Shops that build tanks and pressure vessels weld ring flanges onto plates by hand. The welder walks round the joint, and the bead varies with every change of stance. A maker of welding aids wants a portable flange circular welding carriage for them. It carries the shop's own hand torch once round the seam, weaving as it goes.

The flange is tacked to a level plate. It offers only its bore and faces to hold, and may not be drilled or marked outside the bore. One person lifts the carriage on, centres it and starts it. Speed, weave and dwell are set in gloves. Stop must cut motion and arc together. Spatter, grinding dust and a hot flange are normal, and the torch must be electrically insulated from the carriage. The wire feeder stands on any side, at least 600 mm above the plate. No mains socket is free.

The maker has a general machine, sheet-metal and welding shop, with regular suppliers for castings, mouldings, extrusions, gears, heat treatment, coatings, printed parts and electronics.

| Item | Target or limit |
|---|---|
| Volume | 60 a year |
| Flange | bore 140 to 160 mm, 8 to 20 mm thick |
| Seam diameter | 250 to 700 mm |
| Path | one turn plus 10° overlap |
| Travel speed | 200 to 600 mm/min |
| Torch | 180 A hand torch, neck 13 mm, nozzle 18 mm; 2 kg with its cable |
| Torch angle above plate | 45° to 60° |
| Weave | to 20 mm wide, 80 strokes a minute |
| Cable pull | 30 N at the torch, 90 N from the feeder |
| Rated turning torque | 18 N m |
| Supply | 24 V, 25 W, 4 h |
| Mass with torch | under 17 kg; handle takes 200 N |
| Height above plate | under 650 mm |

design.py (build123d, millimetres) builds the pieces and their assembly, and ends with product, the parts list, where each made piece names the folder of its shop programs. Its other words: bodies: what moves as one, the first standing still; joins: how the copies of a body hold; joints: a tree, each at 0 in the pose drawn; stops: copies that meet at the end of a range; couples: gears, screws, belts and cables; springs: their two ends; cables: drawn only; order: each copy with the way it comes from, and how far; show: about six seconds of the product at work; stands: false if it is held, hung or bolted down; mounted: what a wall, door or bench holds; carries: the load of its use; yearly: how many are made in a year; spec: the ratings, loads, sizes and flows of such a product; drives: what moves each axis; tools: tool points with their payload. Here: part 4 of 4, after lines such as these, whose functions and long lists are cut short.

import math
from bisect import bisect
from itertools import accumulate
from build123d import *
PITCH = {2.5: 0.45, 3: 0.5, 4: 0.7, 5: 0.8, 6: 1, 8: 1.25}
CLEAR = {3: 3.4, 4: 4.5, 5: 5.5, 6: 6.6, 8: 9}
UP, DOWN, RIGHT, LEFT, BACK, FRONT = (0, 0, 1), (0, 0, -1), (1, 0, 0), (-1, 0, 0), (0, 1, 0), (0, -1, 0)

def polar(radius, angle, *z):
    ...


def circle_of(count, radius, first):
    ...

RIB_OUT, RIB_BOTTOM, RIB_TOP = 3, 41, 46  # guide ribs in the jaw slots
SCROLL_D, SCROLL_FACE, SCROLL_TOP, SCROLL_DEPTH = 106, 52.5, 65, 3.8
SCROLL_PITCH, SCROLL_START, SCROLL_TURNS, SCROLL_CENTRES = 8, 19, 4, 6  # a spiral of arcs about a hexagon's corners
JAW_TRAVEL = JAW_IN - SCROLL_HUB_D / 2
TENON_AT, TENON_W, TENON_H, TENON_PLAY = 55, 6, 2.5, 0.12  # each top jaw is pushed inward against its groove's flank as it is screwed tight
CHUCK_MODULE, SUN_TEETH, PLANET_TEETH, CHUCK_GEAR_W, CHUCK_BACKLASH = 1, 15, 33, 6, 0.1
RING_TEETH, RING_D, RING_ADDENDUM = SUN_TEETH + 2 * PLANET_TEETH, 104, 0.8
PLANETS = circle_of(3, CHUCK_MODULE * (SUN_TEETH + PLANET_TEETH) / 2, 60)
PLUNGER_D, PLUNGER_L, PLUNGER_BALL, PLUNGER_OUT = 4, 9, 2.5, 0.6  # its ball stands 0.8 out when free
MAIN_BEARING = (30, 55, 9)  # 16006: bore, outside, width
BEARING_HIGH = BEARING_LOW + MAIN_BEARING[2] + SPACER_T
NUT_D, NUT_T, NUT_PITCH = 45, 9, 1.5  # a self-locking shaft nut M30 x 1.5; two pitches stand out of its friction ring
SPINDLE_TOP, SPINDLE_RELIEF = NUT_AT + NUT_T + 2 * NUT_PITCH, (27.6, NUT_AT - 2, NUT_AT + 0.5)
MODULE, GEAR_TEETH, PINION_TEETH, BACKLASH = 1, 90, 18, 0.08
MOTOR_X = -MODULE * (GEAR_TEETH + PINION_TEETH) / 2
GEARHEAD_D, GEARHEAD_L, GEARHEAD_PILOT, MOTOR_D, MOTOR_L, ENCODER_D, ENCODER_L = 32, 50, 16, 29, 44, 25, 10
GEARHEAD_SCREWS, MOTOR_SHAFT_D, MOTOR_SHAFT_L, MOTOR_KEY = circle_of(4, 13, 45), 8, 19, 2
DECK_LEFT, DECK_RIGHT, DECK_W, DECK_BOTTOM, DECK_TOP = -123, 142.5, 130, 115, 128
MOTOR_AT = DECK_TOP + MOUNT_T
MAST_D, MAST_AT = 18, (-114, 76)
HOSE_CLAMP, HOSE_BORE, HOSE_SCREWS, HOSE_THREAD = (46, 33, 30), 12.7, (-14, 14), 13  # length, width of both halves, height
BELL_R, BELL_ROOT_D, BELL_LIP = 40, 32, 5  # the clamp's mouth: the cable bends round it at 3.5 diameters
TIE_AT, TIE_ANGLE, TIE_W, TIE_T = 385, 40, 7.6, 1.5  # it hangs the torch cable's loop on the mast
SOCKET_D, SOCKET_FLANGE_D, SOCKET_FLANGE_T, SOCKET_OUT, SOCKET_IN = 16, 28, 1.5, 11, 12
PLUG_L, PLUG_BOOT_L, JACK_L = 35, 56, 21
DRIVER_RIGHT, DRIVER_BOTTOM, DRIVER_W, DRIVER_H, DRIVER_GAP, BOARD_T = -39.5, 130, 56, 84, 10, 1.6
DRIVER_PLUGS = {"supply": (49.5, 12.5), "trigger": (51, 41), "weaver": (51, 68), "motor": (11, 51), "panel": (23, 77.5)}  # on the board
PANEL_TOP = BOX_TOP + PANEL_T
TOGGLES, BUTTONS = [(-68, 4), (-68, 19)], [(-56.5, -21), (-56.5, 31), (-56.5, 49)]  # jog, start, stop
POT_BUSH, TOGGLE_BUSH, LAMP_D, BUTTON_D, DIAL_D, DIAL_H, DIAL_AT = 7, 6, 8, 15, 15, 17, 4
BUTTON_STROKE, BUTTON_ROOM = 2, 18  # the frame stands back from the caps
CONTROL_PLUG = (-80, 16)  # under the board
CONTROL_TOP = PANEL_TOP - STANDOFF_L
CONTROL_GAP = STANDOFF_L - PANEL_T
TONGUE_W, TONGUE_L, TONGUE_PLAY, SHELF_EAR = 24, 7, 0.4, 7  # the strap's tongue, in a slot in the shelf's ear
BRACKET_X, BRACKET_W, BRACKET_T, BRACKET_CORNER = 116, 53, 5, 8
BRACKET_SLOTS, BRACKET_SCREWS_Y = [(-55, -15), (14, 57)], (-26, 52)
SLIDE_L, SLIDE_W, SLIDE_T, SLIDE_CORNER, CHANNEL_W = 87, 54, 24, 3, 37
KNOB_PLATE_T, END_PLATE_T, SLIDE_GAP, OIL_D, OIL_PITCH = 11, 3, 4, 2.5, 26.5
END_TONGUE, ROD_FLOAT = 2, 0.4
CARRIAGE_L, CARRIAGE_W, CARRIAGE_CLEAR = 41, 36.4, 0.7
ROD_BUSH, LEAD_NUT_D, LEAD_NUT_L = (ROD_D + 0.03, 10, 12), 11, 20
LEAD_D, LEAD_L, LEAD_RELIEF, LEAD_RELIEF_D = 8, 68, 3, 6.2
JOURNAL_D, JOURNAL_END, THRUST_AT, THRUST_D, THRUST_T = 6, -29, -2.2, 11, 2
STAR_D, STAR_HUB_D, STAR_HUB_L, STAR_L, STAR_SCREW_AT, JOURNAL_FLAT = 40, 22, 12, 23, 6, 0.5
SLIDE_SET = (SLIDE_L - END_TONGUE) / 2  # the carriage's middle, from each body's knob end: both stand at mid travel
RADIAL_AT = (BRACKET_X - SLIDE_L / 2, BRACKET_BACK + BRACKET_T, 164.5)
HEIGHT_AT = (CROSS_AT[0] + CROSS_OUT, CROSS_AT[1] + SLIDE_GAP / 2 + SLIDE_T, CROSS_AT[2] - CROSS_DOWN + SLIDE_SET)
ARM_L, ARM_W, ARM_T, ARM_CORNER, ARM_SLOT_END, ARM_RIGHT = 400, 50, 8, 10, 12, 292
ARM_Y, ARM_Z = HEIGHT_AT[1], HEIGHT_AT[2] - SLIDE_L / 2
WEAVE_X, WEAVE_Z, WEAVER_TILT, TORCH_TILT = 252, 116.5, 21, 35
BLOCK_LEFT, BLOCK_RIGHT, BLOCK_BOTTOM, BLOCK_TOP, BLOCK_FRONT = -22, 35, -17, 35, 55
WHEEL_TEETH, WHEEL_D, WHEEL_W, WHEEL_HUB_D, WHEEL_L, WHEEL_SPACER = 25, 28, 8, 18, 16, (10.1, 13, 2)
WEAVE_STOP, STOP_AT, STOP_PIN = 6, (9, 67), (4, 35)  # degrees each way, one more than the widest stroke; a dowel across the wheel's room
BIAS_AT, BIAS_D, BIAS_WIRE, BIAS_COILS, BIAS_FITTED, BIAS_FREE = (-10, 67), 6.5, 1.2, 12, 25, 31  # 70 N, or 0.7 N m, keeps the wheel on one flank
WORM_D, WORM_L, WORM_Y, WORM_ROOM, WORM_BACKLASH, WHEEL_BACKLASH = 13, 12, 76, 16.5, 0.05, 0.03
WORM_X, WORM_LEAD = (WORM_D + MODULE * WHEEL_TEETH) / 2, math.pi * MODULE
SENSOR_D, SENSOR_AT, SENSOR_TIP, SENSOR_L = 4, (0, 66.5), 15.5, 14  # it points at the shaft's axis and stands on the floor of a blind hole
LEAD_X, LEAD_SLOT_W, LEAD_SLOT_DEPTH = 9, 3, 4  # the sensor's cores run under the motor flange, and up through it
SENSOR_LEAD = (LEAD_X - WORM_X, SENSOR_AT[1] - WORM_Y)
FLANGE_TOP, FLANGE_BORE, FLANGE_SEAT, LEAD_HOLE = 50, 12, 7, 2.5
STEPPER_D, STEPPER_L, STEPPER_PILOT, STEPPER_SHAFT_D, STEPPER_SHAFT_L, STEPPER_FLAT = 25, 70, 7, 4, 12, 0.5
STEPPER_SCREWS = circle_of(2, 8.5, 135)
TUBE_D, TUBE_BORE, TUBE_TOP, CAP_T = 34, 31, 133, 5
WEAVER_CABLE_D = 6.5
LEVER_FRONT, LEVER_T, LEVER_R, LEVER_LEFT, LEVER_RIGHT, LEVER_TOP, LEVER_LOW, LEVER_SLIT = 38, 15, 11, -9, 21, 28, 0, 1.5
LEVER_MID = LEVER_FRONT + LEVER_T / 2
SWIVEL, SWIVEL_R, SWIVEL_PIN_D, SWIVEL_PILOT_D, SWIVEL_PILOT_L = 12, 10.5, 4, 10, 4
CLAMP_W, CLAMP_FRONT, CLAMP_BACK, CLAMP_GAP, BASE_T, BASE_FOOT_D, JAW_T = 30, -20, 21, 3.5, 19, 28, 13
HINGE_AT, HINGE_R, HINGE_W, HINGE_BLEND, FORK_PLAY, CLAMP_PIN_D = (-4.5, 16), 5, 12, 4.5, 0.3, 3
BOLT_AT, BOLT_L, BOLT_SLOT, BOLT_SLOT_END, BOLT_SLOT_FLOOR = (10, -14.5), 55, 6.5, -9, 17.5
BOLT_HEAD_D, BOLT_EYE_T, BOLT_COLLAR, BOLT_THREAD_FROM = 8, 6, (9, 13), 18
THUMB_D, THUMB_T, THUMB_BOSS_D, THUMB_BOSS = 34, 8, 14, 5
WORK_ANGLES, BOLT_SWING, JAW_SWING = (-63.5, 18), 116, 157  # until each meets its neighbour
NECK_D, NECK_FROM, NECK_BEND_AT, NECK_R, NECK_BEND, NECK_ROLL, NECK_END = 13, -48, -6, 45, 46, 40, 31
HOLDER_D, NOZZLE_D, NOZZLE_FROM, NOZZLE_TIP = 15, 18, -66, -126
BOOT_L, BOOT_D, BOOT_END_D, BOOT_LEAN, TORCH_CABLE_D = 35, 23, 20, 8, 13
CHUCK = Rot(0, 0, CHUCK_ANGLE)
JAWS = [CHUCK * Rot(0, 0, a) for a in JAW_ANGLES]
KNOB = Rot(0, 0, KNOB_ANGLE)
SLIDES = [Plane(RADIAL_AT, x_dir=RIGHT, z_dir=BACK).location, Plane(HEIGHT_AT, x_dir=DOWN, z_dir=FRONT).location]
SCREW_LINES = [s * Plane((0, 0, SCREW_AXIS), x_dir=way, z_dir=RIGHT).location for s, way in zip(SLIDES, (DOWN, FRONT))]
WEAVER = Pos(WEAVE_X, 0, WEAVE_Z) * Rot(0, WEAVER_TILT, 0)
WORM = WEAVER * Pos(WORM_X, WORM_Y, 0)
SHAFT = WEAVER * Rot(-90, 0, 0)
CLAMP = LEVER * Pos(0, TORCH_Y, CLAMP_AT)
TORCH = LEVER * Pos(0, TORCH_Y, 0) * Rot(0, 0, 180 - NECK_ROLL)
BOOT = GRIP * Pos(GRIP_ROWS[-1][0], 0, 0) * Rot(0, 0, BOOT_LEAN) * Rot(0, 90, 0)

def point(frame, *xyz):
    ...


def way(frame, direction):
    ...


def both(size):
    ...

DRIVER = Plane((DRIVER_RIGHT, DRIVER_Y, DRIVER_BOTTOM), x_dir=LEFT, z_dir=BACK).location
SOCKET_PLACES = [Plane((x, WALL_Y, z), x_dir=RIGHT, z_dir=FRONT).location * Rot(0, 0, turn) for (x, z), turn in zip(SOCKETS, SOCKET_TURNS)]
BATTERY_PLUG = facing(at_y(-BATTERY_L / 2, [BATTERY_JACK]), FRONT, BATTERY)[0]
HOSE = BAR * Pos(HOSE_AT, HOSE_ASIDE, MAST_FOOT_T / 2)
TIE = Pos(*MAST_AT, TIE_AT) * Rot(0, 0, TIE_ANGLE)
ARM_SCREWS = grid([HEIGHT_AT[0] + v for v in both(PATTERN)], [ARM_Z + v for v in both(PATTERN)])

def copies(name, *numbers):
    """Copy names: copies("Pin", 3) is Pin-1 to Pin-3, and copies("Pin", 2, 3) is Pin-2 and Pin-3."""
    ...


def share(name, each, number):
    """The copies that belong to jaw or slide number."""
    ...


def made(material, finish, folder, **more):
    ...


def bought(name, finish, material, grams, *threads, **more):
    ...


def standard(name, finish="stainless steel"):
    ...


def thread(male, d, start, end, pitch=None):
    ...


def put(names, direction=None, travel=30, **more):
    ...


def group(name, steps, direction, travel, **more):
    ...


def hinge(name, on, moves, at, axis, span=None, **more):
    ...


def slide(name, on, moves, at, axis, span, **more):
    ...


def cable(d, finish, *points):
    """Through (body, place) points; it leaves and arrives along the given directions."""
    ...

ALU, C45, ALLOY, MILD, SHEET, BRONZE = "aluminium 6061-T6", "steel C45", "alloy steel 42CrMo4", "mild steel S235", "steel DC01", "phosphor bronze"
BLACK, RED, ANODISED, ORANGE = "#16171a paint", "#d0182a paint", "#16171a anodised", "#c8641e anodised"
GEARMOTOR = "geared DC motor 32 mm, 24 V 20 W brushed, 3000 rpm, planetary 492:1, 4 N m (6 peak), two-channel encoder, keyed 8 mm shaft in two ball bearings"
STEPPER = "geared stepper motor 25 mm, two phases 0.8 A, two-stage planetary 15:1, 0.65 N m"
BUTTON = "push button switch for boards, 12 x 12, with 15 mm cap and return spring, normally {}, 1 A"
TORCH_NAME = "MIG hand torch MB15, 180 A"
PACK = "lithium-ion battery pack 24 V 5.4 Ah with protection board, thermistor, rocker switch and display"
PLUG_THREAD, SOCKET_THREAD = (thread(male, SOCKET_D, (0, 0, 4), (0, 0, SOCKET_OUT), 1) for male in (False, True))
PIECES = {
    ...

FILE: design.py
    "Bracket foot": made(MILD, BLACK, "bracket_foot"),
    "Bracket upright": made(MILD, BLACK, "bracket_upright"),
    "Bracket rib": made(MILD, BLACK, "bracket_rib"),
    "Slide body": made(ALU, "aluminium", "slide_body"),
    "Height slide body": made(ALU, "aluminium", "height_slide_body"),
    "Knob plate": made(ALU, "aluminium", "knob_plate"),
    "End plate": made(ALU, "aluminium", "end_plate"),
    "Cross carriage": made(ALU, ANODISED, "cross_carriage"),
    "Lead screw": made("free-cutting steel 11SMnPb30", "steel", "lead_screw", threads=[thread(True, LEAD_D, (0, 0, THRUST_AT + THRUST_T + LEAD_RELIEF), (0, 0, LEAD_L))]),
    "Lead nut": made(BRONZE, "bronze", "lead_nut", threads=[thread(False, LEAD_D, (0, 0, 0), (0, 0, LEAD_NUT_L))]),
    "Arm": made(ALU, ANODISED, "arm"),
    "Head bracket": made(ALU, "aluminium", "head_bracket"),
    "Weaver housing": made(ALU, ANODISED, "weaver_housing"),
    "Weaver cover": made(ALU, ANODISED, "weaver_cover"),
    "Motor flange": made(ALU, ANODISED, "motor_flange"),
    "Motor tube": made(ALU, ANODISED, "motor_tube"),
    "Tube cap": made(ALU, "aluminium", "tube_cap"),
    "Worm": made(ALLOY, "steel", "worm"),
    "Weave shaft": made(C45, "steel", "weave_shaft"),
    "Bias spring": made("spring steel", "steel", "bias_spring"),
    "Lever": made(ALU, "aluminium", "lever"),
    "Link": made(ALU, "aluminium", "link"),
    "Clamp base": made(ALU, ORANGE, "clamp_base"),
    "Clamp jaw": made(ALU, ORANGE, "clamp_jaw"),
    "Swing bolt": made("free-cutting steel 11SMnPb30", "zinc steel", "swing_bolt", threads=[thread(True, 6, (0, 0, BOLT_THREAD_FROM), (0, 0, BOLT_L))]),
    "Insulating sleeve": made("phenolic laminate", "#2a1c14 plastic", "insulating_sleeve", flexible=True),
    "Slit cover": made("phenolic laminate", "#2a1c14 plastic", "slit_cover"),
    **{name: standard("ISO4762 " + size) for name, size in {
        "Chuck bolt": "M8x40", "Jaw screw": "M6x20", "Gear screw": "M4x25", "Hub screw": "M6x16", "Housing screw": "M6x30", "Mount screw": "M4x10", "Cable clamp screw": "M6x45",
        "Collar screw": "M3x12", "Upright screw": "M4x16", "Grip screw": "M5x16", "Mast foot screw": "M5x25", "Mast screw": "M8x30", "Box screw": "M4x20",
        "Foot screw": "M5x16", "Knob plate screw": "M3x16", "Arm screw": "M5x16", "Weaver screw": "M5x50", "Flange screw": "M3x10", "Stepper screw": "M3x12", "Lever screw": "M5x16",
        "Link screw": "M5x16", "Slide screw": "M5x12"}.items()},
    **{name: standard(size) for name, size in {
        "Ring screw": "ISO10642 M4x10", "Gearmotor screw": "ISO10642 M3x8", "End plate screw": "ISO10642 M3x10", "Head screw": "ISO10642 M5x20", "Cover screw": "ISO10642 M3x12",
        "Shelf screw": "ISO7380 M4x6", "Strap screw": "ISO7380 M4x6", "End screw": "ISO7380 M5x10", "Tube screw": "ISO7380 M3x5", "Swivel screw": "ISO7380 M6x16",
        "Wall screw": "ISO7045 M3x5", "Board screw": "ISO7045 M3x6", "Panel screw": "ISO7045 M3x6", "Socket screw": "TAPPING 2.2x6.5",
        "Spring screw": "ISO4026 M8x10", "Star screw": "ISO4026 M4x6", "Worm screw": "ISO4026 M3x3",
        "Ring dowel": "ISO2338 4x10", "Gear dowel": "ISO2338 4x12", "Weaver dowel": "ISO2338 4x10", "Stop pin": "ISO2338 4x35",
        "Dome nut": "DIN1587 M6", "Worm clip": "DIN6799 8", "Head nut": "ISO4032 M5", "Clinch nut M4": "CLINCH M4", "Clinch nut M3": "CLINCH M3", "Magnet": "MAGNET 3x2",
        "Weaver bearing inner": "BEARING 6800", "Weaver bearing outer": "BEARING 6800", "Worm bearing inner": "BEARING 686", "Worm bearing outer": "BEARING 686",
        "Thrust bearing inner": "BEARING 6900", "Thrust bearing outer": "BEARING 6900", "Pinion bearing inner": "BEARING 6802", "Pinion bearing outer": "BEARING 6802"}.items()},
    "Standoff": standard("STANDOFF M3x12", BLACK),
    "Thrust washer": bought("oil-filled bronze thrust washer 6 x 12 x 2", "bronze", "sintered bronze", 1.1),
    "Gland": standard("GLAND M12", "black plastic"),
    **{name: bought("washer 5.3 x 12 x 1.2", "stainless steel", "stainless steel 304", 0.9) for name in ("Bracket washer", "Arm washer", "Head washer", "End washer")},
    **{name: bought("thick hardened washer 6.4 x 17 x 3 (DIN 6340)", "zinc steel", C45, 4.6) for name in ("Swivel washer", "Cable clamp washer")},
    "Cable clamp sleeve": bought("spacer sleeve 6.4 x 10 x 33", "zinc steel", MILD, 12),
    "Swivel spring washer": standard("DIN137 M6"),
    "Knob plunger": bought("ball spring plunger M4 x 9, ball 2.5, stroke 0.8, 8 to 14 N", "stainless steel", "stainless steel 304", 0.6,
                           thread(True, PLUNGER_D, (0, 0, PLUNGER_OUT), (0, 0, PLUNGER_OUT + PLUNGER_L))),
    "Circlip": bought("circlip DIN 471 15 x 1", "steel", "spring steel", 0.7, flexible=True),
    "Cable tie": bought("releasable cable tie 7.6 x 150", "black plastic", "PA6", 2, flexible=True),
    "Worm wheel": bought("throated worm wheel CuAl10Ni, module 1, 25 teeth, for a single right-hand worm at 19 centres, bore 10 with keyway", "bronze", "aluminium bronze", 37),
    "Wheel spacer": bought("spacer ring 10 x 13 x 2", "steel", C45, 0.8),
    "Lever spacer": bought("spacer ring 10 x 13 x 4", "steel", C45, 1.6),
    "Swivel pin": bought("coiled spring pin 4 x 14 (ISO 8750)", "steel", "spring steel", 1),
    "Clamp pin": bought("coiled spring pin 3 x 30 (ISO 8750)", "steel", "spring steel", 1.2),
    "Shim": bought("bearing shim 15 x 19 x 0.2", "steel", "spring steel", 0.15),
    "Worm shim": bought("bearing shim 18 x 22 x 0.2", "steel", "spring steel", 0.2),
    "Main bearing inner": bought("sealed ball bearing 16006-2RS, 30 x 55 x 9", "steel", "bearing steel 100Cr6", 31),
    "Main bearing outer": bought("sealed ball bearing 16006-2RS, 30 x 55 x 9", "steel", "bearing steel 100Cr6", 54),
    "Locknut": bought("self-locking shaft nut with a friction ring, M30 x 1.5, 45 x 9", "steel", C45, 55, thread(False, MAIN_BEARING[0], (0, 0, 0), (0, 0, NUT_T), NUT_PITCH)),
    "Knob bush": bought("oil-filled bronze bush 12 x 14 x 15", "bronze", "sintered bronze", 4),
    "Rod bush": bought("oil-filled bronze bush 8 x 10 x 12", "bronze", "sintered bronze", 2.3),
    "Thrust bush": bought("flanged bronze bush 6 x 8 x 8", "bronze", "sintered bronze", 1.7),
    "Guide rod": bought("hardened and ground guide rod 8 x 95", "chrome", "hardened shaft steel", 37),
    "Key": bought("parallel key DIN 6885 A 3 x 3 x 12", "steel", C45, 0.8),
    "Star knob": bought("four-lobed knob 40 mm, bore 6, with brass hub", "black plastic", "PA6-GF30", 22, thread(False, 4, (JOURNAL_D / 2, 0, STAR_SCREW_AT), (STAR_HUB_D / 2, 0, STAR_SCREW_AT))),
    "Gearmotor": bought(GEARMOTOR, "steel", "steel", 350, *[thread(False, 3, (x, y, 0), (x, y, 6)) for x, y in GEARHEAD_SCREWS]),
    "Gearmotor shaft": bought(GEARMOTOR, "steel", "steel", 8),
    "Stepper": bought(STEPPER, "steel", "steel", 160, *[thread(False, 3, (x, y, 0), (x, y, 5.5)) for x, y in STEPPER_SCREWS]),
    "Stepper shaft": bought(STEPPER, "steel", "steel", 2),
    "Centre sensor": bought("bipolar Hall latch in a barrel 4 x 14, switches at 2 mT, 5 V, three leads", "stainless steel", "stainless steel 304", 1),
    "Board spacer": bought("hexagon spacer M3 x 10, tapped through", "brass", "brass C360", 1.3, thread(False, 3, (0, 0, 0), (0, 0, DRIVER_GAP))),
    "Weaver socket": bought("GX16 flange socket, 7 pins, keyed, 5 A", "nickel", "zinc", 14, SOCKET_THREAD),
    "Supply socket": bought("GX16 flange socket, 3 pins, keyed, 7 A", "nickel", "zinc", 14, SOCKET_THREAD),
    "Trigger socket": bought("GX16 flange socket, 2 pins, keyed, 7 A", "nickel", "zinc", 14),
    "Weaver plug": bought("GX16 plug, 7 pins, keyed, 5 A", "nickel", "zinc", 18, PLUG_THREAD),
    "Supply plug": bought("GX16 plug, 3 pins, keyed, 7 A, with moulded boot", "nickel", "zinc", 18, PLUG_THREAD),
    "Supply plug boot": bought("GX16 plug, 3 pins, keyed, 7 A, with moulded boot", "black plastic", "PVC", 9),
    "Potentiometer": bought("potentiometer 10k, 9 mm, upright, M7 bush", "steel", "zinc", 5, thread(True, POT_BUSH, (0, 0, CONTROL_GAP), (0, 0, CONTROL_GAP + 5), 0.75)),
    "Potentiometer nut": bought("panel nut M7 x 0.75", "nickel", "brass C360", 0.8, thread(False, POT_BUSH, (0, 0, 0), (0, 0, 2), 0.75)),
    "Dial": bought("push-on control knob 15 x 17", "black plastic", "ABS", 3),
    "Dial cap": bought("push-on control knob 15 x 17", "chrome", ALU, 0.5),
    "Toggle": bought("miniature toggle switch for boards, 3 A", "chrome", "brass C360", 4, thread(True, TOGGLE_BUSH, (0, 0, CONTROL_GAP), (0, 0, CONTROL_GAP + 8), 0.75)),
    "Toggle nut": bought("panel nut M6 x 0.75", "nickel", "brass C360", 0.4, thread(False, TOGGLE_BUSH, (0, 0, 0), (0, 0, 1.6), 0.75)),
    "Lamp": bought("red LED 8 mm on a spacer, 10 mA", "#ff5a66 plastic", "acrylic", 1),
    "Button": bought(BUTTON.format("open"), "black plastic", "PA6", 2),
    "Blue cap": bought(BUTTON.format("open"), "#9db9ea plastic", "PC", 2),
    "Stop button": bought(BUTTON.format("closed"), "black plastic", "PA6", 2),
    "Pink cap": bought(BUTTON.format("closed"), "#e6a9c8 plastic", "PC", 2),
    "Battery": bought(PACK, "black plastic", "ABS", 700),
    "Battery pad": bought("self-adhesive hook-and-loop tape, 32 x 110", "black plastic", "PA6", 4),
    "Battery display": bought(PACK, "#7fd13b plastic", "acrylic", 1),
    "Battery plug": bought("moulded DC plug 5.5 x 2.5, 5 A", "black plastic", "PVC", 5),
    "Thumb nut": bought("knurled thumb nut M6, 34 mm", "#24282e plastic", "PA6-GF30", 14, thread(False, 6, (0, 0, 0), (0, 0, THUMB_BOSS + THUMB_T))),
    "Torch neck": bought(TORCH_NAME, "#23262b plastic", "copper", 110, thread(True, 10, (0, 0, NECK_FROM), (0, 0, NECK_FROM - 10), 1)),
    "Torch handle": bought(TORCH_NAME, "#c4475a plastic", "PA6-GF30", 230),
    "Handle screw": bought(TORCH_NAME, "steel", "steel", 0.3),
    "Torch boot": bought(TORCH_NAME, "#33373b rubber", "rubber", 15),
    "Tip holder": bought("MB15 tip holder with contact tip", "brass", "brass C360", 50, thread(False, 10, (0, 0, NECK_FROM), (0, 0, NECK_FROM - 11), 1)),
    "Nozzle": bought("MB15 push-on gas nozzle", "#4a3c34 paint", "copper", 50),
    "Work flange": bought("flange ring 330 x 160 x 8, tacked to its plate", "#5d5a60 paint", MILD, 4400, prop=True),
}

SLIDE_BODIES = ["Slide body-1", "Height slide body-1"]
SLIDE_PARTS = [[SLIDE_BODIES[k - 1]] + [f"{name}-{k}" for name in ("Knob plate", "End plate", "Thrust bush", "Thrust washer")]
               + share("Knob plate screw", 4, k) + share("End plate screw", 4, k) + share("Guide rod", 2, k) for k in (1, 2)]
SCREW_PARTS = [[f"{name}-{k}" for name in ("Lead screw", "Star knob", "Star screw")] for k in (1, 2)]
COUNTS_ON_PLATFORM = {
    "Main bearing outer": 2, "Bearing spacer": 2, "Bearing hub": 1, "Platform": 1, "Hub screw": 4, "Drive housing": 1, "Housing screw": 4, "Dome nut": 4, "Felt ring": 1, "Motor mount": 1,
    "Mount screw": 4, "Gearmotor": 1, "Gearmotor screw": 4, "Collar": 1, "Collar screw": 4, "Upright": 2, "Upright screw": 4, "Grip": 1, "Grip screw": 2, "Label": 1, "Mast foot": 1,
    "Mast foot screw": 2, "Mast": 1, "Mast screw": 2, "Cable bar": 1, "Cable clamp": 2, "Cable clamp sleeve": 2, "Cable clamp washer": 2, "Cable clamp screw": 2,
    "Cable tie": 1, "Pinion housing": 1, "Pinion bearing outer": 2,
    "Box shell": 1, "Box frame": 1, "Clinch nut M4": 8, "Clinch nut M3": 4, "Box screw": 4, "Weaver socket": 1, "Trigger socket": 1, "Supply socket": 1,
    "Socket screw": 9, "Weaver plug": 1, "Supply plug": 1, "Supply plug boot": 1, "Driver board": 1, "Board spacer": 4, "Wall screw": 4, "Board screw": 8, "Panel": 1, "Standoff": 4,
    "Panel screw": 4, "Control board": 1, "Potentiometer": 6, "Potentiometer nut": 6, "Dial": 6, "Dial cap": 6, "Toggle": 2, "Toggle nut": 2, "Lamp": 6, "Button": 2, "Stop button": 1,
    "Battery shelf": 1, "Shelf screw": 2, "Battery": 1, "Battery display": 1, "Battery pad": 1, "Battery strap": 1, "Strap screw": 2, "Battery plug": 1, "Bracket washer": 4, "Foot screw": 4}
COUNTS_ON_ARM = {
    "Arm": 1, "Head bracket": 1, "Head screw": 2, "Head washer": 4, "Head nut": 2, "Weaver screw": 2, "Weaver dowel": 1, "Weaver housing": 1, "Weaver cover": 1, "Cover screw": 4,
    "Weaver bearing outer": 2, "Worm bearing outer": 1, "Motor flange": 1, "Flange screw": 4, "Stepper": 1, "Stepper screw": 2, "Motor tube": 1, "Tube cap": 1, "Tube screw": 4, "Gland": 1,
    "Centre sensor": 1, "Stop pin": 1, "Shim": 1, "Thrust bearing outer": 1, "Worm shim": 1, "Bias spring": 1, "Spring screw": 1}
TORCH_PARTS = ["Torch neck-1", "Torch handle-1", "Torch boot-1", *copies("Handle screw", 4)]
CONTROLS = copies("Potentiometer", 6) + copies("Toggle", 2) + copies("Lamp", 6) + copies("Button", 2) + ["Stop button-1"]
PUSHES = {"jog": ["Blue cap-1", "Button-1"], "start": ["Blue cap-2", "Button-2"], "stop": ["Pink cap-1", "Stop button-1"]}
BODIES = {
    "chuck": ["Chuck body-1", "Spindle-1"],
    "knob": ["Knob shaft-1", "Knob-1", "Knob plunger-1"],
    **{f"chuck pinion {k}": [f"Chuck pinion-{k}"] for k in (1, 2, 3)},
    "scroll": ["Scroll-1", "Ring gear-1", *copies("Ring screw", 4), *copies("Ring dowel", 2)],
    **{f"jaw {k}": [f"Master jaw {k}-1", f"Top jaw-{k}", *share("Jaw screw", 2, k)] for k in (1, 2, 3)},
    "platform": [c for name, count in COUNTS_ON_PLATFORM.items() for c in copies(name, count)],
    "bracket": ["Bracket foot-1", "Bracket upright-1", "Bracket rib-1", *copies("Bracket washer", 5, 8), *copies("Slide screw", 4), *SLIDE_PARTS[0]],
    **{f"{name} cap": pair[:1] for name, pair in PUSHES.items()},
    "drive pinion": ["Gearmotor shaft-1", "Drive pinion-1", "Circlip-1", *copies("Pinion bearing inner", 2)],
    "radial screw": SCREW_PARTS[0],
    "cross": ["Cross carriage-1", *copies("Rod bush", 8), *copies("Lead nut", 2)],
    "column": SLIDE_PARTS[1] + copies("Arm washer", 4) + copies("Arm screw", 4),
    "height screw": SCREW_PARTS[1],
    "arm": [c for name, count in COUNTS_ON_ARM.items() for c in copies(name, count)],
    "worm": ["Worm-1", "Worm screw-1", "Stepper shaft-1", "Thrust bearing inner-1", "Worm clip-1", "Worm bearing inner-1"],
    "weave shaft": ["Weave shaft-1", "Key-1", "Worm wheel-1", "Wheel spacer-1", *copies("Magnet", 2), *copies("Weaver bearing inner", 2), "Lever spacer-1", "End washer-1", "End screw-1"],
    "lever": ["Lever-1", "Lever screw-1", "Link-1", *copies("Link screw", 2)],
    "torch": ["Clamp base-1", "Swivel pin-1", "Swivel washer-1", "Swivel spring washer-1", "Swivel screw-1", *copies("Clamp pin", 2), "Insulating sleeve-1", "Slit cover-1", "Tip holder-1", "Nozzle-1", *TORCH_PARTS],
    "clamp jaw": ["Clamp jaw-1"],
    "swing bolt": ["Swing bolt-1"],
    "thumb nut": ["Thumb nut-1"],
}

# Set screws, the knob's plunger, the weave shaft's end screw and the screws of weaver and link go in with medium thread lock.
# The main bearings, the worm's thrust bearing, all inner rings and the guide rods are push fits that shoulders and clips shut in.
# Scroll, jaws and all gears are greased; the chuck is greased again through its jaw slots.
JOINS = [
    *[[f"Pinion pin-{k}", "Spindle-1", "press"] for k in (1, 2, 3)],
    # Bushes (r7) and dowels (m6) are sold oversize, and are drawn as fitted
    *[[c, "Spindle-1", "press"] for c in copies("Knob bush", 2) + ["Gear dowel-1"]],
    *[[c, "Scroll-1", "press"] for c in copies("Ring dowel", 2)],
    *[[c, "Cross carriage-1", "press"] for c in copies("Rod bush", 8)],
    *[[f"Thrust bush-{k}", f"Knob plate-{k}", "press"] for k in (1, 2)],
    ["Weaver dowel-1", "Weaver cover-1", "press"], ["Stop pin-1", "Weaver housing-1", "press"],
    *[[c, "Clamp base-1", "press"] for c in ["Swivel pin-1", *copies("Clamp pin", 2)]],  # spring pins are 0.15 to 0.4 larger when free
    ["Felt ring-1", "Drive housing-1", "glue"], ["Label-1", "Platform-1", "glue"], ["Cable tie-1", "Mast-1", "tie"],
    ["Battery display-1", "Battery-1", "glue"],  # the pack is sold with its window in it
    ["Battery pad-1", "Battery shelf-1", "glue"], ["Battery pad-1", "Battery-1", "glue"],
    ["Box frame-1", "Box shell-1", "weld"],  # TIG tacks, ground flush
    ["Bracket upright-1", "Bracket foot-1", "weld"], ["Bracket rib-1", "Bracket foot-1", "weld"], ["Bracket rib-1", "Bracket upright-1", "weld"],  # TIG fillets
    *[[c, "Box frame-1", "press"] for c in copies("Clinch nut M4", 8) + copies("Clinch nut M3", 4)],
    *[[c, "Panel-1", "press"] for c in copies("Standoff", 4)],
    *[[c, "Control board-1", "solder"] for c in CONTROLS],
    *[[f"Dial-{k}", f"Potentiometer-{k}", "press"] for k in range(1, 7)],
    ["Battery plug-1", "Battery-1", "press"], ["Nozzle-1", "Tip holder-1", "press"],  # each is held by a spring, and pulls off by hand; the plug has both poles
    *[[c, "Cross carriage-1", "glue"] for c in copies("Lead nut", 2)],  # retaining compound, against a shoulder
    ["Weaver bearing outer-2", "Weaver cover-1", "press"],
    *[[c, "Weaver housing-1", "press"] for c in ("Weaver bearing outer-1", "Worm bearing outer-1")],
    *[[c, "Pinion housing-1", "press"] for c in copies("Pinion bearing outer", 2)],
    ["Centre sensor-1", "Weaver housing-1", "glue"],  # pushed down to the hole's floor, in silicone
    *[[c, "Weave shaft-1", "glue"] for c in copies("Magnet", 2)],  # their field along the barrel reverses at mid stroke, whatever the gap, and is about 20 mT at either end
    ["Insulating sleeve-1", "Torch neck-1", "clamp"],  # the jaw squeezes both; with the nut slack, the torch slides with its sleeve and rolls in it
    ["Slit cover-1", "Insulating sleeve-1", "glue"],  # along one edge only, so that the slit can still close
]

SUN_RATIO = RING_TEETH / SUN_TEETH
SCROLL_TURN = 360 * JAW_TRAVEL / SCROLL_PITCH
SLIDE_RANGE = both(SLIDE_L - END_TONGUE - CARRIAGE_L)
SLIDE_RATIO, SLOT_PLAY = PITCH[LEAD_D] / 360, (CLEAR[5] - 5) / 2
LIFT = 20
BLOCK_CORNER = point(WEAVER, BLOCK_LEFT, 0, BLOCK_BOTTOM)
BLOCK_MEETS = BLOCK_CORNER[0] + (RADIAL_AT[2] - SLIDE_W / 2 - LIFT - BLOCK_CORNER[2]) * math.tan(math.radians(WEAVER_TILT))
ARM_RANGE = (RADIAL_AT[0] + SLIDE_L + END_PLATE_T - BLOCK_MEETS, ARM_SCREWS[0][0] - (ARM_RIGHT - ARM_L + ARM_SLOT_END) + SLOT_PLAY)
BRACKET_RANGE = (BRACKET_SCREWS_Y[1] - BRACKET_SLOTS[1][1] - SLOT_PLAY, BRACKET_SCREWS_Y[0] - BRACKET_SLOTS[0][0] + SLOT_PLAY)
LIFTED, SLACKED = {"height knob": -LIFT / SLIDE_RATIO}, {"thumb nut": 3 * 360}
JOINTS = [
    # The jaws' range ends at the work's bore; with no work there they go on to a bore of 180
    hinge("chuck knob", "chuck", "knob", (0, 0, SPINDLE_TOP), UP, (0, SCROLL_TURN * SUN_RATIO)),
    *[hinge(f"chuck pinion {k}", "chuck", f"chuck pinion {k}", point(CHUCK, *p, SCROLL_TOP), UP) for k, p in enumerate(PLANETS, 1)],
    hinge("scroll", "chuck", "scroll", (0, 0, SCROLL_TOP), UP),
    *[slide(f"jaw {k}", "chuck", f"jaw {k}", point(jaw, TENON_AT, 0, RIB_TOP), way(jaw, RIGHT), (-JAW_TRAVEL, 0)) for k, jaw in enumerate(JAWS, 1)],
    hinge("rotation", "chuck", "platform", (0, 0, BEARING_HIGH), UP, (-370, 370)),
    hinge("drive pinion", "platform", "drive pinion", (MOTOR_X, 0, DECK_BOTTOM), UP),
    # No button latches: the spring in its unit pushes each cap back
    *[slide(f"{name} button", "platform", f"{name} cap", (*spot, PANEL_TOP), DOWN, (0, BUTTON_STROKE), holds_by=pair) for spot, (name, pair) in zip(BUTTONS, PUSHES.items())],
    slide("bracket", "platform", "bracket", (BRACKET_X, 0, DECK_TOP), BACK, BRACKET_RANGE, after=LIFTED, holds_by=["Bracket washer-1", "Bracket foot-1"]),
    slide("radial", "bracket", "cross", point(SCREW_LINES[0], 0, 0, SLIDE_SET), RIGHT, SLIDE_RANGE, after=LIFTED),
    hinge("radial knob", "bracket", "radial screw", point(SCREW_LINES[0], 0, 0, THRUST_AT), RIGHT),
    slide("height", "cross", "column", point(SCREW_LINES[1], 0, 0, SLIDE_SET), UP, SLIDE_RANGE, after={"work angle": WORK_ANGLES[1] - 1}),
    hinge("height knob", "column", "height screw", point(SCREW_LINES[1], 0, 0, THRUST_AT), DOWN),
    slide("arm", "column", "arm", (HEIGHT_AT[0], ARM_Y, ARM_Z), RIGHT, ARM_RANGE, after=LIFTED, holds_by=["Arm washer-1", "Arm-1"]),
    hinge("weave", "arm", "weave shaft", (WEAVE_X, WORM_Y, WEAVE_Z), BACK, (-WEAVE_STOP, WEAVE_STOP)),
    hinge("work angle", "weave shaft", "lever", (WEAVE_X, LEVER_MID, WEAVE_Z), BACK, WORK_ANGLES, after=LIFTED, holds_by=["Lever-1", "Weave shaft-1"]),
    hinge("worm", "arm", "worm", point(WORM, 0, 0, 0), way(WORM, UP)),
    hinge("swivel", "lever", "torch", point(CLAMP, LEVER_RIGHT, 0, 0), way(CLAMP, RIGHT), (-SWIVEL, SWIVEL), holds_by=["Swivel washer-1", "Link-1"]),
    hinge("swing bolt", "torch", "swing bolt", point(CLAMP, *BOLT_AT, 0), way(CLAMP, UP), (0, BOLT_SWING), after=SLACKED, holds_by=["Thumb nut-1", "Clamp jaw-1"]),
    {**hinge("thumb nut", "swing bolt", "thumb nut", point(CLAMP, -JAW_T - THUMB_BOSS, BOLT_AT[1], 0), way(CLAMP, LEFT), (0, (BOLT_L - BOLT_AT[0] - JAW_T) / PITCH[6] * 360)),
     "type": "screw", "pitch": PITCH[6], "comes_out": True},
    hinge("clamp jaw", "torch", "clamp jaw", point(CLAMP, *HINGE_AT, 0), way(CLAMP, DOWN), (0, JAW_SWING), after={**SLACKED, "swing bolt": 90}, holds_by=["Thumb nut-1", "Clamp jaw-1"]),
]
COUPLES = [
    *[{"follows": f"chuck pinion {k}", "drive": "chuck knob", "ratio": -SUN_TEETH / PLANET_TEETH, "between": [f"Chuck pinion-{k}", "Knob shaft-1"]} for k in (1, 2, 3)],
    {"follows": "scroll", "drive": "chuck pinion 1", "ratio": PLANET_TEETH / RING_TEETH, "between": ["Ring gear-1", "Chuck pinion-1"]},
    *[{"follows": f"jaw {k}", "drive": "scroll", "ratio": SCROLL_PITCH / 360, "between": [f"Master jaw {k}-1", "Scroll-1"]} for k in (1, 2, 3)],
    {"follows": "drive pinion", "drive": "rotation", "ratio": GEAR_TEETH / PINION_TEETH, "between": ["Drive pinion-1", "Fixed gear-1"]},
    {"follows": "radial", "drive": "radial knob", "ratio": -SLIDE_RATIO, "between": ["Lead nut-1", "Lead screw-1"]},
    {"follows": "height", "drive": "height knob", "ratio": -SLIDE_RATIO, "between": ["Lead nut-2", "Lead screw-2"]},
    {"follows": "worm", "drive": "weave", "ratio": WHEEL_TEETH, "between": ["Worm-1", "Worm wheel-1"]},
]


def jaw_steps(k):
    steps = [put(f"Master jaw {k}-1"), put(f"Top jaw-{k}", DOWN), put(share("Jaw screw", 2, k), DOWN, 40)]
    return group(f"jaw {k}", steps, way(JAWS[k - 1], RIGHT), 60)


def slide_steps(k):
    """Body, rods and screw of one slide go round the carriage."""
    knob_end, far_end, line = way(SLIDES[k - 1], LEFT), way(SLIDES[k - 1], RIGHT), SCREW_LINES[k - 1]
    steps = [put(f"Knob plate-{k}"), put(f"Thrust bush-{k}", far_end), put(share("Guide rod", 2, k), far_end), put(f"Lead screw-{k}", far_end, 40), put(f"Thrust washer-{k}", knob_end),
             put(f"Star knob-{k}", knob_end), put(f"Star screw-{k}", way(line, RIGHT))]
    return [put(SLIDE_BODIES[k - 1], way(SLIDES[k - 1], DOWN)), *group(f"screw end {k}", steps, knob_end, 100), put(share("Knob plate screw", 4, k), knob_end),
            put(f"End plate-{k}", far_end), put(share("End plate screw", 4, k), far_end)]


def bearing(name, k):
    return [f"{name} inner-{k}", f"{name} outer-{k}"]


WORM_UP, WORM_DOWN, CLAMP_UP, CLAMP_DOWN, NOZZLE_WAY, HANDLE_WAY = way(WORM, UP), way(WORM, DOWN), way(CLAMP, LEFT), way(CLAMP, RIGHT), way(CLAMP, DOWN), way(CLAMP, UP)
ORDER = [
    put("Chuck body-1"), *jaw_steps(1), *jaw_steps(2), *jaw_steps(3),
    *group("scroll", [put("Scroll-1"), put(copies("Ring dowel", 2), UP), put("Ring gear-1", UP), put(copies("Ring screw", 4), UP)], UP, 40),
    *group("spindle", [put("Spindle-1"), put("Knob bush-1", DOWN), put("Knob bush-2", UP), put("Gear dowel-1", UP), put("Knob shaft-1", DOWN, 120),
                       put(copies("Chuck pinion", 3), DOWN), put(copies("Pinion pin", 3), DOWN)], UP, 40),  # it hangs on the knob shaft, which is turned until the ring meshes
    put(copies("Chuck bolt", 3), DOWN, 55), put("Fixed gear-1", UP, 100), put(copies("Gear screw", 4), UP, 40),
    *group("hub", [put("Bearing hub-1"), put(bearing("Main bearing", 1), UP, 40), put(["Bearing spacer-1", "Inner spacer-1"], UP), put(bearing("Main bearing", 2), UP)], UP, 100),
    put("Locknut-1", UP, 75), put("Bearing spacer-2", UP, 75),
    *group("platform", [put("Platform-1"), put("Drive housing-1", DOWN), put(copies("Housing screw", 4), UP, 40), put(copies("Dome nut", 4), DOWN), put("Felt ring-1", DOWN)], UP, 100),
    put(copies("Hub screw", 4), UP), put("Collar-1", UP, 60), put(copies("Collar screw", 4), UP), put("Knob-1", UP, 55), put("Knob plunger-1", way(KNOB, BACK), 20),
    *group("pinion", [put("Pinion housing-1"), put(bearing("Pinion bearing", 1), DOWN), put(bearing("Pinion bearing", 2), UP), put("Drive pinion-1", DOWN, 40), put("Circlip-1", UP, 10)], UP, 40),
    *group("gearmotor", [put(["Gearmotor-1", "Gearmotor shaft-1"]), put("Motor mount-1", DOWN), put(copies("Gearmotor screw", 4), DOWN)], UP, 25), put(copies("Mount screw", 4), UP, 15),
    *group("box", [
        put("Box frame-1"), put(copies("Clinch nut M4", 4), UP, 10), put(copies("Clinch nut M4", 5, 8), RIGHT, 10), put(copies("Clinch nut M3", 4), DOWN, 10), put("Box shell-1", RIGHT, 100),
        put(["Weaver socket-1", "Trigger socket-1", "Supply socket-1"], FRONT), put(copies("Socket screw", 9), FRONT),
        *group("driver", [put("Driver board-1"), put(copies("Board spacer", 4), FRONT), put(copies("Board screw", 4), BACK)], None, 0, path=[[0, 0, 3], [0, 20, 0], [-12, 0, 0], [0, 0, 130]]),
        put(copies("Wall screw", 4), FRONT), put("Battery shelf-1", LEFT), put(copies("Shelf screw", 2), LEFT)], UP, 110),
    put(copies("Box screw", 4), DOWN),
    *group("panel", [
        put("Panel-1"), put(copies("Standoff", 4), UP),
        *group("controls", [put("Control board-1"), put(CONTROLS + [cap for cap, _ in PUSHES.values()], UP)], DOWN, 40),
        put(copies("Board screw", 5, 8), DOWN), put(copies("Potentiometer nut", 6) + copies("Toggle nut", 2), UP), put(copies("Dial", 6) + copies("Dial cap", 6), UP)], UP, 30),
    put(copies("Panel screw", 4), UP), put("Battery pad-1", UP), put(["Battery-1", "Battery display-1"], LEFT, 50),
    put("Battery strap-1", path=[[0, 0, TONGUE_L + 2], [-60, 0, 0]]), put(copies("Strap screw", 2), LEFT),
    put("Upright-1", FRONT), put(copies("Upright screw", 2), FRONT), put("Grip-1", BACK, 10), put("Grip screw-1", FRONT),
    put("Upright-2", BACK), put(copies("Upright screw", 3, 4), BACK), put("Grip screw-2", BACK), put("Label-1", UP),
    *group("mast", [put("Mast foot-1"), put("Mast-1", UP), put("Mast screw-1", DOWN), put("Cable bar-1", UP), put("Mast screw-2", UP)], BACK, 60),
    put(copies("Mast foot screw", 2), DOWN), *[put(c, way(HOSE, BACK), 40) for c in copies("Cable clamp", 2)],
    *[put(copies("Cable clamp " + name, 2), way(HOSE, BACK), 50) for name in ("sleeve", "washer", "screw")], put("Cable tie-1", in_place="tied"),
    *group("bracket", [put("Bracket foot-1"), put("Bracket rib-1", UP), put("Bracket upright-1", BACK)], UP, 30),
    put(copies("Bracket washer", 4), UP), put(copies("Foot screw", 4), UP),
    *group("slides", [
        put("Cross carriage-1"), put(["Lead nut-1", *copies("Rod bush", 2)], LEFT), put(copies("Rod bush", 3, 4), RIGHT), put(["Lead nut-2", *copies("Rod bush", 5, 6)], UP),
        put(copies("Rod bush", 7, 8), DOWN), *slide_steps(1), *slide_steps(2)], BACK, 30),
    put(copies("Bracket washer", 5, 8), FRONT, 10), put(copies("Slide screw", 4), FRONT, 20),
    put("Arm-1", BACK), put(copies("Arm washer", 4), BACK), put(copies("Arm screw", 4), BACK),
    put("Head bracket-1", FRONT), put(copies("Head screw", 2), FRONT), put(copies("Head washer", 2), BACK), put(copies("Head nut", 2), BACK),
    *group("weaver", [
        put("Weaver housing-1"), put(bearing("Worm bearing", 1), WORM_UP, 60), put(bearing("Weaver bearing", 1), BACK, 50), put("Stop pin-1", WORM_DOWN, 40), put("Centre sensor-1", WORM_UP),
        *group("weave shaft", [put("Weave shaft-1"), put("Key-1", way(SHAFT, RIGHT), 10), put(copies("Magnet", 2), WORM_UP, 10), put("Worm wheel-1", BACK), put("Wheel spacer-1", BACK)], BACK, 65),
        *group("cover", [put("Weaver cover-1"), put("Shim-1", FRONT), put(bearing("Weaver bearing", 2), FRONT), put("Weaver dowel-1", BACK)], BACK, 20), put(copies("Cover screw", 4), BACK),
        *group("worm", [put("Worm-1"), put(bearing("Thrust bearing", 1), WORM_UP), put("Worm clip-1", way(WORM, LEFT), 15)], WORM_UP, 55, lead=WORM_LEAD, at=point(WORM, 0, 0, 0)),
        *group("weave motor", [put("Motor flange-1"), put(["Stepper-1", "Stepper shaft-1"], WORM_UP), put(copies("Stepper screw", 2), WORM_DOWN), put("Worm shim-1", WORM_DOWN)], WORM_UP, 20),
        put(copies("Flange screw", 4), WORM_UP, 15), put("Worm screw-1", way(WORM, RIGHT), 20), put("Bias spring-1", WORM_UP, 40), put("Spring screw-1", WORM_UP, 15),
        put("Motor tube-1", WORM_UP, 90), put("Tube cap-1", WORM_UP),
        put(["Tube screw-1", "Tube screw-3"], way(WORM, RIGHT)), put(["Tube screw-2", "Tube screw-4"], BACK), put("Gland-1", WORM_UP)], FRONT, 20),
    put(copies("Head washer", 3, 4), BACK), put(copies("Weaver screw", 2), BACK, 55),
    put("Lever spacer-1", FRONT, 20), *group("lever", [put("Lever-1"), put("Lever screw-1", CLAMP_UP), put("Link-1", CLAMP_DOWN), put(copies("Link screw", 2), CLAMP_DOWN)], FRONT, 20),
    put("End washer-1", FRONT, 10), put("End screw-1", FRONT, 20),
    *group("clamp", [put("Clamp base-1"), put("Swivel pin-1", CLAMP_DOWN), put("Swing bolt-1", FRONT), put("Clamp pin-2", HANDLE_WAY, 35)], CLAMP_UP, 10),
    put("Swivel washer-1", CLAMP_DOWN), put("Swivel spring washer-1", CLAMP_DOWN), put("Swivel screw-1", CLAMP_DOWN),
    *group("torch", [put(TORCH_PARTS), put("Insulating sleeve-1", NOZZLE_WAY, 60), put("Slit cover-1", FRONT), put("Tip holder-1", NOZZLE_WAY), put("Nozzle-1", NOZZLE_WAY, 65)], CLAMP_UP, 15),
    put("Clamp jaw-1", CLAMP_UP, 50), put("Clamp pin-1", NOZZLE_WAY, 35), put("Thumb nut-1", CLAMP_UP, 35),
    put("Weaver plug-1", FRONT), put(["Supply plug-1", "Supply plug boot-1"], FRONT), put("Battery plug-1", FRONT),
    put("Work flange-1", DOWN, 10),
]


def on_driver(plug, height):
    return point(DRIVER, *DRIVER_PLUGS[plug], BOARD_T + height)


def socket_lead(k, plug, d, *bends):
    return cable(d, "black rubber", ("platform", point(SOCKET_PLACES[k], 0, 0, -SOCKET_IN), BACK), *[("platform", p) for p in bends], ("platform", on_driver(plug, 0), FRONT))


MOTOR_TOP, GLAND_TOP = MOTOR_AT + GEARHEAD_L + MOTOR_L + ENCODER_L, TUBE_TOP + CAP_T + 22
BESIDE_STEPPER = [v * (TUBE_BORE + STEPPER_D) / 4 / math.hypot(*SENSOR_LEAD) for v in SENSOR_LEAD]


def sensor_core(colour, x, y):
    """One of the sensor's three cores: out of the weaver cable's sheath, down beside the stepper, through the flange and along the slot under it."""
    sensor, slot, stepper_top = (SENSOR_AT[0] - WORM_X, SENSOR_LEAD[1]), BLOCK_TOP - LEAD_SLOT_DEPTH / 2, FLANGE_TOP + STEPPER_L
    down = lambda *spots: [("arm", point(WORM, u + x, v + y, z), WORM_DOWN) for (u, v), z in spots]
    along = lambda u, v, z: ("arm", point(WORM, u, v + y, z - x))
    return cable(0.8, colour + " plastic", *down(((0, 0), TUBE_TOP)), along(*[0.7 * v for v in BESIDE_STEPPER], stepper_top + 2),
                 *down((BESIDE_STEPPER, stepper_top - 3), (BESIDE_STEPPER, FLANGE_TOP + 8), (SENSOR_LEAD, FLANGE_TOP), (SENSOR_LEAD, BLOCK_TOP + 1)),
                 (*along((sensor[0] + SENSOR_LEAD[0]) / 2, sensor[1], slot), way(WORM, LEFT)), *down((sensor, SENSOR_TIP + SENSOR_L)))


def under_bar():
    """The torch cable's level run from the mast to the axis, between two quarter bends: its ends, and its heading there."""
    x, y, z = point(TIE, (MAST_D + TORCH_CABLE_D) / 2, 0, TIE_W / 2)
    bend, angle = (HOSE.position.Z - HOSE_CLAMP[2] / 2 - z) / 2, math.degrees(math.atan2(y, x))
    return [(polar(radius, angle, z + bend), way(Rot(0, 0, angle), LEFT)) for radius in (math.hypot(x, y) - bend, bend)]


def over_bell(angle):
    """The torch cable's middle, so many degrees round the bell mouth toward the feeder, and its heading there."""
    radius = BELL_R + TORCH_CABLE_D / 2
    cos, sin = polar(1, angle)
    return point(Pos(HOSE.position), radius * (cos - 1), 0, HOSE_CLAMP[2] / 2 + radius * sin), (round(-sin, 3), 0, round(cos, 3))


# Rails: 24 V from the pack (5 A), through its rocker switch, the battery lead, two of the supply socket's three pins, a slow 2 A fuse in its holder and a 3 A reverse diode on the driver board;
#   24 V motor rail (1.2 A peak) behind the run relay (8 A) and a MOSFET, which ramps it up in 3 ms with 1.3 A and then loses 0.1 W; 5 V (0.5 A) from a converter on the driver board.
# Run relay: start and jog each pull it in through a diode, and it holds itself; the controller drops it when the seam is done or jog is let go.
#   The stop button opens its coil and the trigger relay's. Start, jog and stop each have an input of their own, so that stop also idles both drivers; a fourth input watches the motor rail.
# Rotation motor: DRV8871 (limited to 0.43 A, the gearhead's peak torque) on the motor rail; its encoder on 5 V, to the controller; both through the six-core motor lead.
# Weave stepper: A4988 (0.8 A a phase) on the motor rail; centre sensor on 5 V, to the controller; both through the seven-pin weaver socket and the seven-core weaver cable.
# Buttons, toggles, dials and lamps: on the control board, which the 16-way ribbon joins to the driver board.
# Welder's trigger: a dry relay contact at the two-pin middle socket. The torch cable is tied to the mast and clamped over the rotation axis, and leads on to the wire feeder, high above torch and mast.
CABLES = [
    cable(4, "black rubber", ("platform", point(BATTERY_PLUG, 0, 0, JACK_L), FRONT), *[("platform", p) for p in (
        (-148, -108, 164), (-118, -150, 158), (-90, -176, 140), (-78, -172, 100), (-88, -152, 66), (-100, -142, 84), (-101, -144, 122))],
        ("platform", point(SOCKET_PLACES[2], 0, 0, PLUG_BOOT_L), BACK)),
    cable(WEAVER_CABLE_D, "black rubber", ("platform", point(SOCKET_PLACES[0], 0, 0, PLUG_L), FRONT), *[("platform", p) for p in (
        (-112, -126, 216), (-150, -140, 232), (-215, -130, 230), (-246, -70, 222), (-232, 0, 222), (-216, 36, 230), (-196, 84, 217), (-140, 100, 207), (-62, 105, 201), (-7, 100, 204))],
        *[("arm", p) for p in ((128, 72, 247), (191, 55, 274), (243, 42, 298), (289, 48, 306), (330, 66, 300))], *[("arm", point(WORM, 0, 0, z), WORM_DOWN) for z in (GLAND_TOP, FLANGE_TOP + STEPPER_L)]),
    cable(TORCH_CABLE_D, "#2b2b2d rubber", ("torch", point(BOOT, 0, 0, BOOT_L), way(BOOT, UP)), ("torch", (230, 125, 325)), ("torch", (201, 162, 299)), ("arm", (161, 195, 252)), *[("platform", p) for p in (
        (54, 225, 176), (-1, 222, 165), (-60, 200, 190), (-84, 160, 248), (-89, 116, 311), (-95, 94, 348))],
        *[("platform", point(TIE, (MAST_D + TORCH_CABLE_D) / 2, 0, z), UP) for z in both(TIE_W)], *[("platform", *spot) for spot in under_bar()],
        *[("platform", point(HOSE, 0, 0, z), UP) for z in both(HOSE_CLAMP[2])],
        *[("chuck", *over_bell(angle)) for angle in (40, 80)], ("chuck", (-180, 0, 565)), ("chuck", (-340, 0, 540))),
    socket_lead(0, "weaver", 4, (-103, -32, 201), (-93, -32, 199)),
    socket_lead(1, "trigger", 2.5, (-103, -36, 171), (-94, -36, 171)),
    socket_lead(2, "supply", 3.5, (-103, -33, 142), (-92, -33, 144)),
    cable(4, "black rubber", ("platform", (MOTOR_X + 2, -ENCODER_D / 2, MOTOR_TOP - 3), FRONT), ("platform", (-51, -30, 218)), ("platform", (-50.5, -33, 195)), ("platform", on_driver("motor", 0), FRONT)),
    cable(1, "grey plastic", ("platform", on_driver("panel", 0), BACK), ("platform", (-70, -32, 210)), ("platform", (-80, 0, 215)), ("platform", (*CONTROL_PLUG, CONTROL_TOP - BOARD_T), UP)),
    *[sensor_core(colour, *place) for colour, place in zip(("brown", "blue", "black"), circle_of(3, 0.55, 0))],
]

WEAVES, SETTING = 14, LIFT / SLIDE_RATIO
SHOW = [
    {"move": {"chuck knob": 2000, "height knob": -SETTING}, "seconds": 0.6}, {"move": {"chuck knob": 0, "radial knob": SETTING, "bracket": 15, "arm": 60, "swivel": 8, "work angle": 10}, "seconds": 0.7},
    {"move": {"radial knob": 0, "bracket": 0, "arm": 0, "swivel": 0, "work angle": 0}, "seconds": 0.6}, {"move": {"height knob": 0}, "seconds": 0.4},
    {"move": {"start button": BUTTON_STROKE}, "seconds": 0.1}, {"move": {"start button": 0}, "seconds": 0.1},
    *[{"move": {"rotation": round(370 * k / WEAVES, 1), "weave": 3 * (-1) ** k * (k < WEAVES)}, "seconds": 0.28, "steady": True} for k in range(1, WEAVES + 1)],
    {"move": {"height knob": -SETTING, "jog button": BUTTON_STROKE}, "seconds": 0.4}, {"move": {"rotation": 0}, "seconds": 1.2}, {"move": {"height knob": 0, "jog button": 0}, "seconds": 0.3},
]

product = {
    "name": "Portable circular welding carriage",
    "yearly": 60,
    "pieces": PIECES,
    "bodies": BODIES,
    "joins": JOINS,
    "joints": JOINTS,
    "couples": COUPLES,
    "springs": [{"copy": "Bias spring-1", "from": ["arm", point(WEAVER, *BIAS_AT, BIAS_FITTED)], "to": ["weave shaft", point(WEAVER, *BIAS_AT, 0)]}],
    "stops": [{"joint": "arm", "at": ARM_RANGE[0], "between": ["Weaver housing-1", "End plate-1"]}, {"joint": "arm", "at": ARM_RANGE[1], "between": ["Arm-1", "Arm screw-1"]},
              *[{"joint": "bracket", "at": at, "between": ["Bracket foot-1", screw]} for at, screw in zip(BRACKET_RANGE, ("Foot screw-2", "Foot screw-1"))],
              *[{"joint": "work angle", "at": at, "between": ["Torch handle-1", other]} for at, other in zip(WORK_ANGLES, ("Bracket upright-1", "Tube cap-1"))],
              {"joint": "swing bolt", "at": BOLT_SWING, "between": ["Swing bolt-1", "Clamp base-1"]}, {"joint": "clamp jaw", "at": JAW_SWING, "between": ["Clamp jaw-1", "Lever-1"]},
              *[{"joint": "weave", "at": a, "between": ["Weave shaft-1", "Stop pin-1"]} for a in (-WEAVE_STOP, WEAVE_STOP)],
              *[{"joint": "swivel", "at": a, "between": ["Swivel pin-1", "Link-1"]} for a in (-SWIVEL, SWIVEL)],
              *[{"joint": joint, "at": at, "between": ["Cross carriage-1", f"{plate}-{k}"]}
                for k, joint in enumerate(("radial", "height"), 1) for at, plate in zip(SLIDE_RANGE, ("Knob plate", "End plate"))]],
    # Rotation: 4 N m (6 peak) x 5 x 0.9. Weave: 0.65 N m x 25 x 0.47, and a stepper has no higher peak;
    # 30 N of cable pull at the boot, the bias spring and the torch's weight ask 6.1 + 0.8 + 0.2 N m of it.
    "drives": [{"joint": "rotation", "by": ["Gearmotor-1", "Gearmotor shaft-1"], "rated": 18, "peak": 27, "speed": 7.3, "brake": False},
               {"joint": "weave", "by": ["Stepper-1", "Stepper shaft-1"], "rated": 7.6, "peak": 7.6, "speed": 18, "brake": False}],
    "tools": [{"on": "Nozzle-1", "at": point(TORCH, 0, 0, NOZZLE_TIP), "payload_kg": 2}],
    "carries": [{"on": ["Clamp base-1"], "newtons": 20}],
    "order": ORDER,
    "cables": CABLES,
    "show": SHOW,
    "stands": False,
    "mounted": ["Work flange-1"],
    "spec": {"grams": 13000 + 500, "volts": 24, "watts": 25, "run_hours": 4,
             "loads": [{"on": "Torch handle-1", "newtons": 30, "way": BACK}, {"on": "Torch handle-1", "newtons": 30, "way": LEFT, "at": point(BOOT, 0, 0, BOOT_L)}, {"on": "Grip-1", "newtons": 200, "way": UP},
                       {"on": "Cable bar-1", "newtons": 90, "way": BACK, "at": point(HOSE, 0, 0, HOSE_CLAMP[2] / 2 + BELL_R)}, {"joint": "rotation", "newton_metres": 18}]},
}
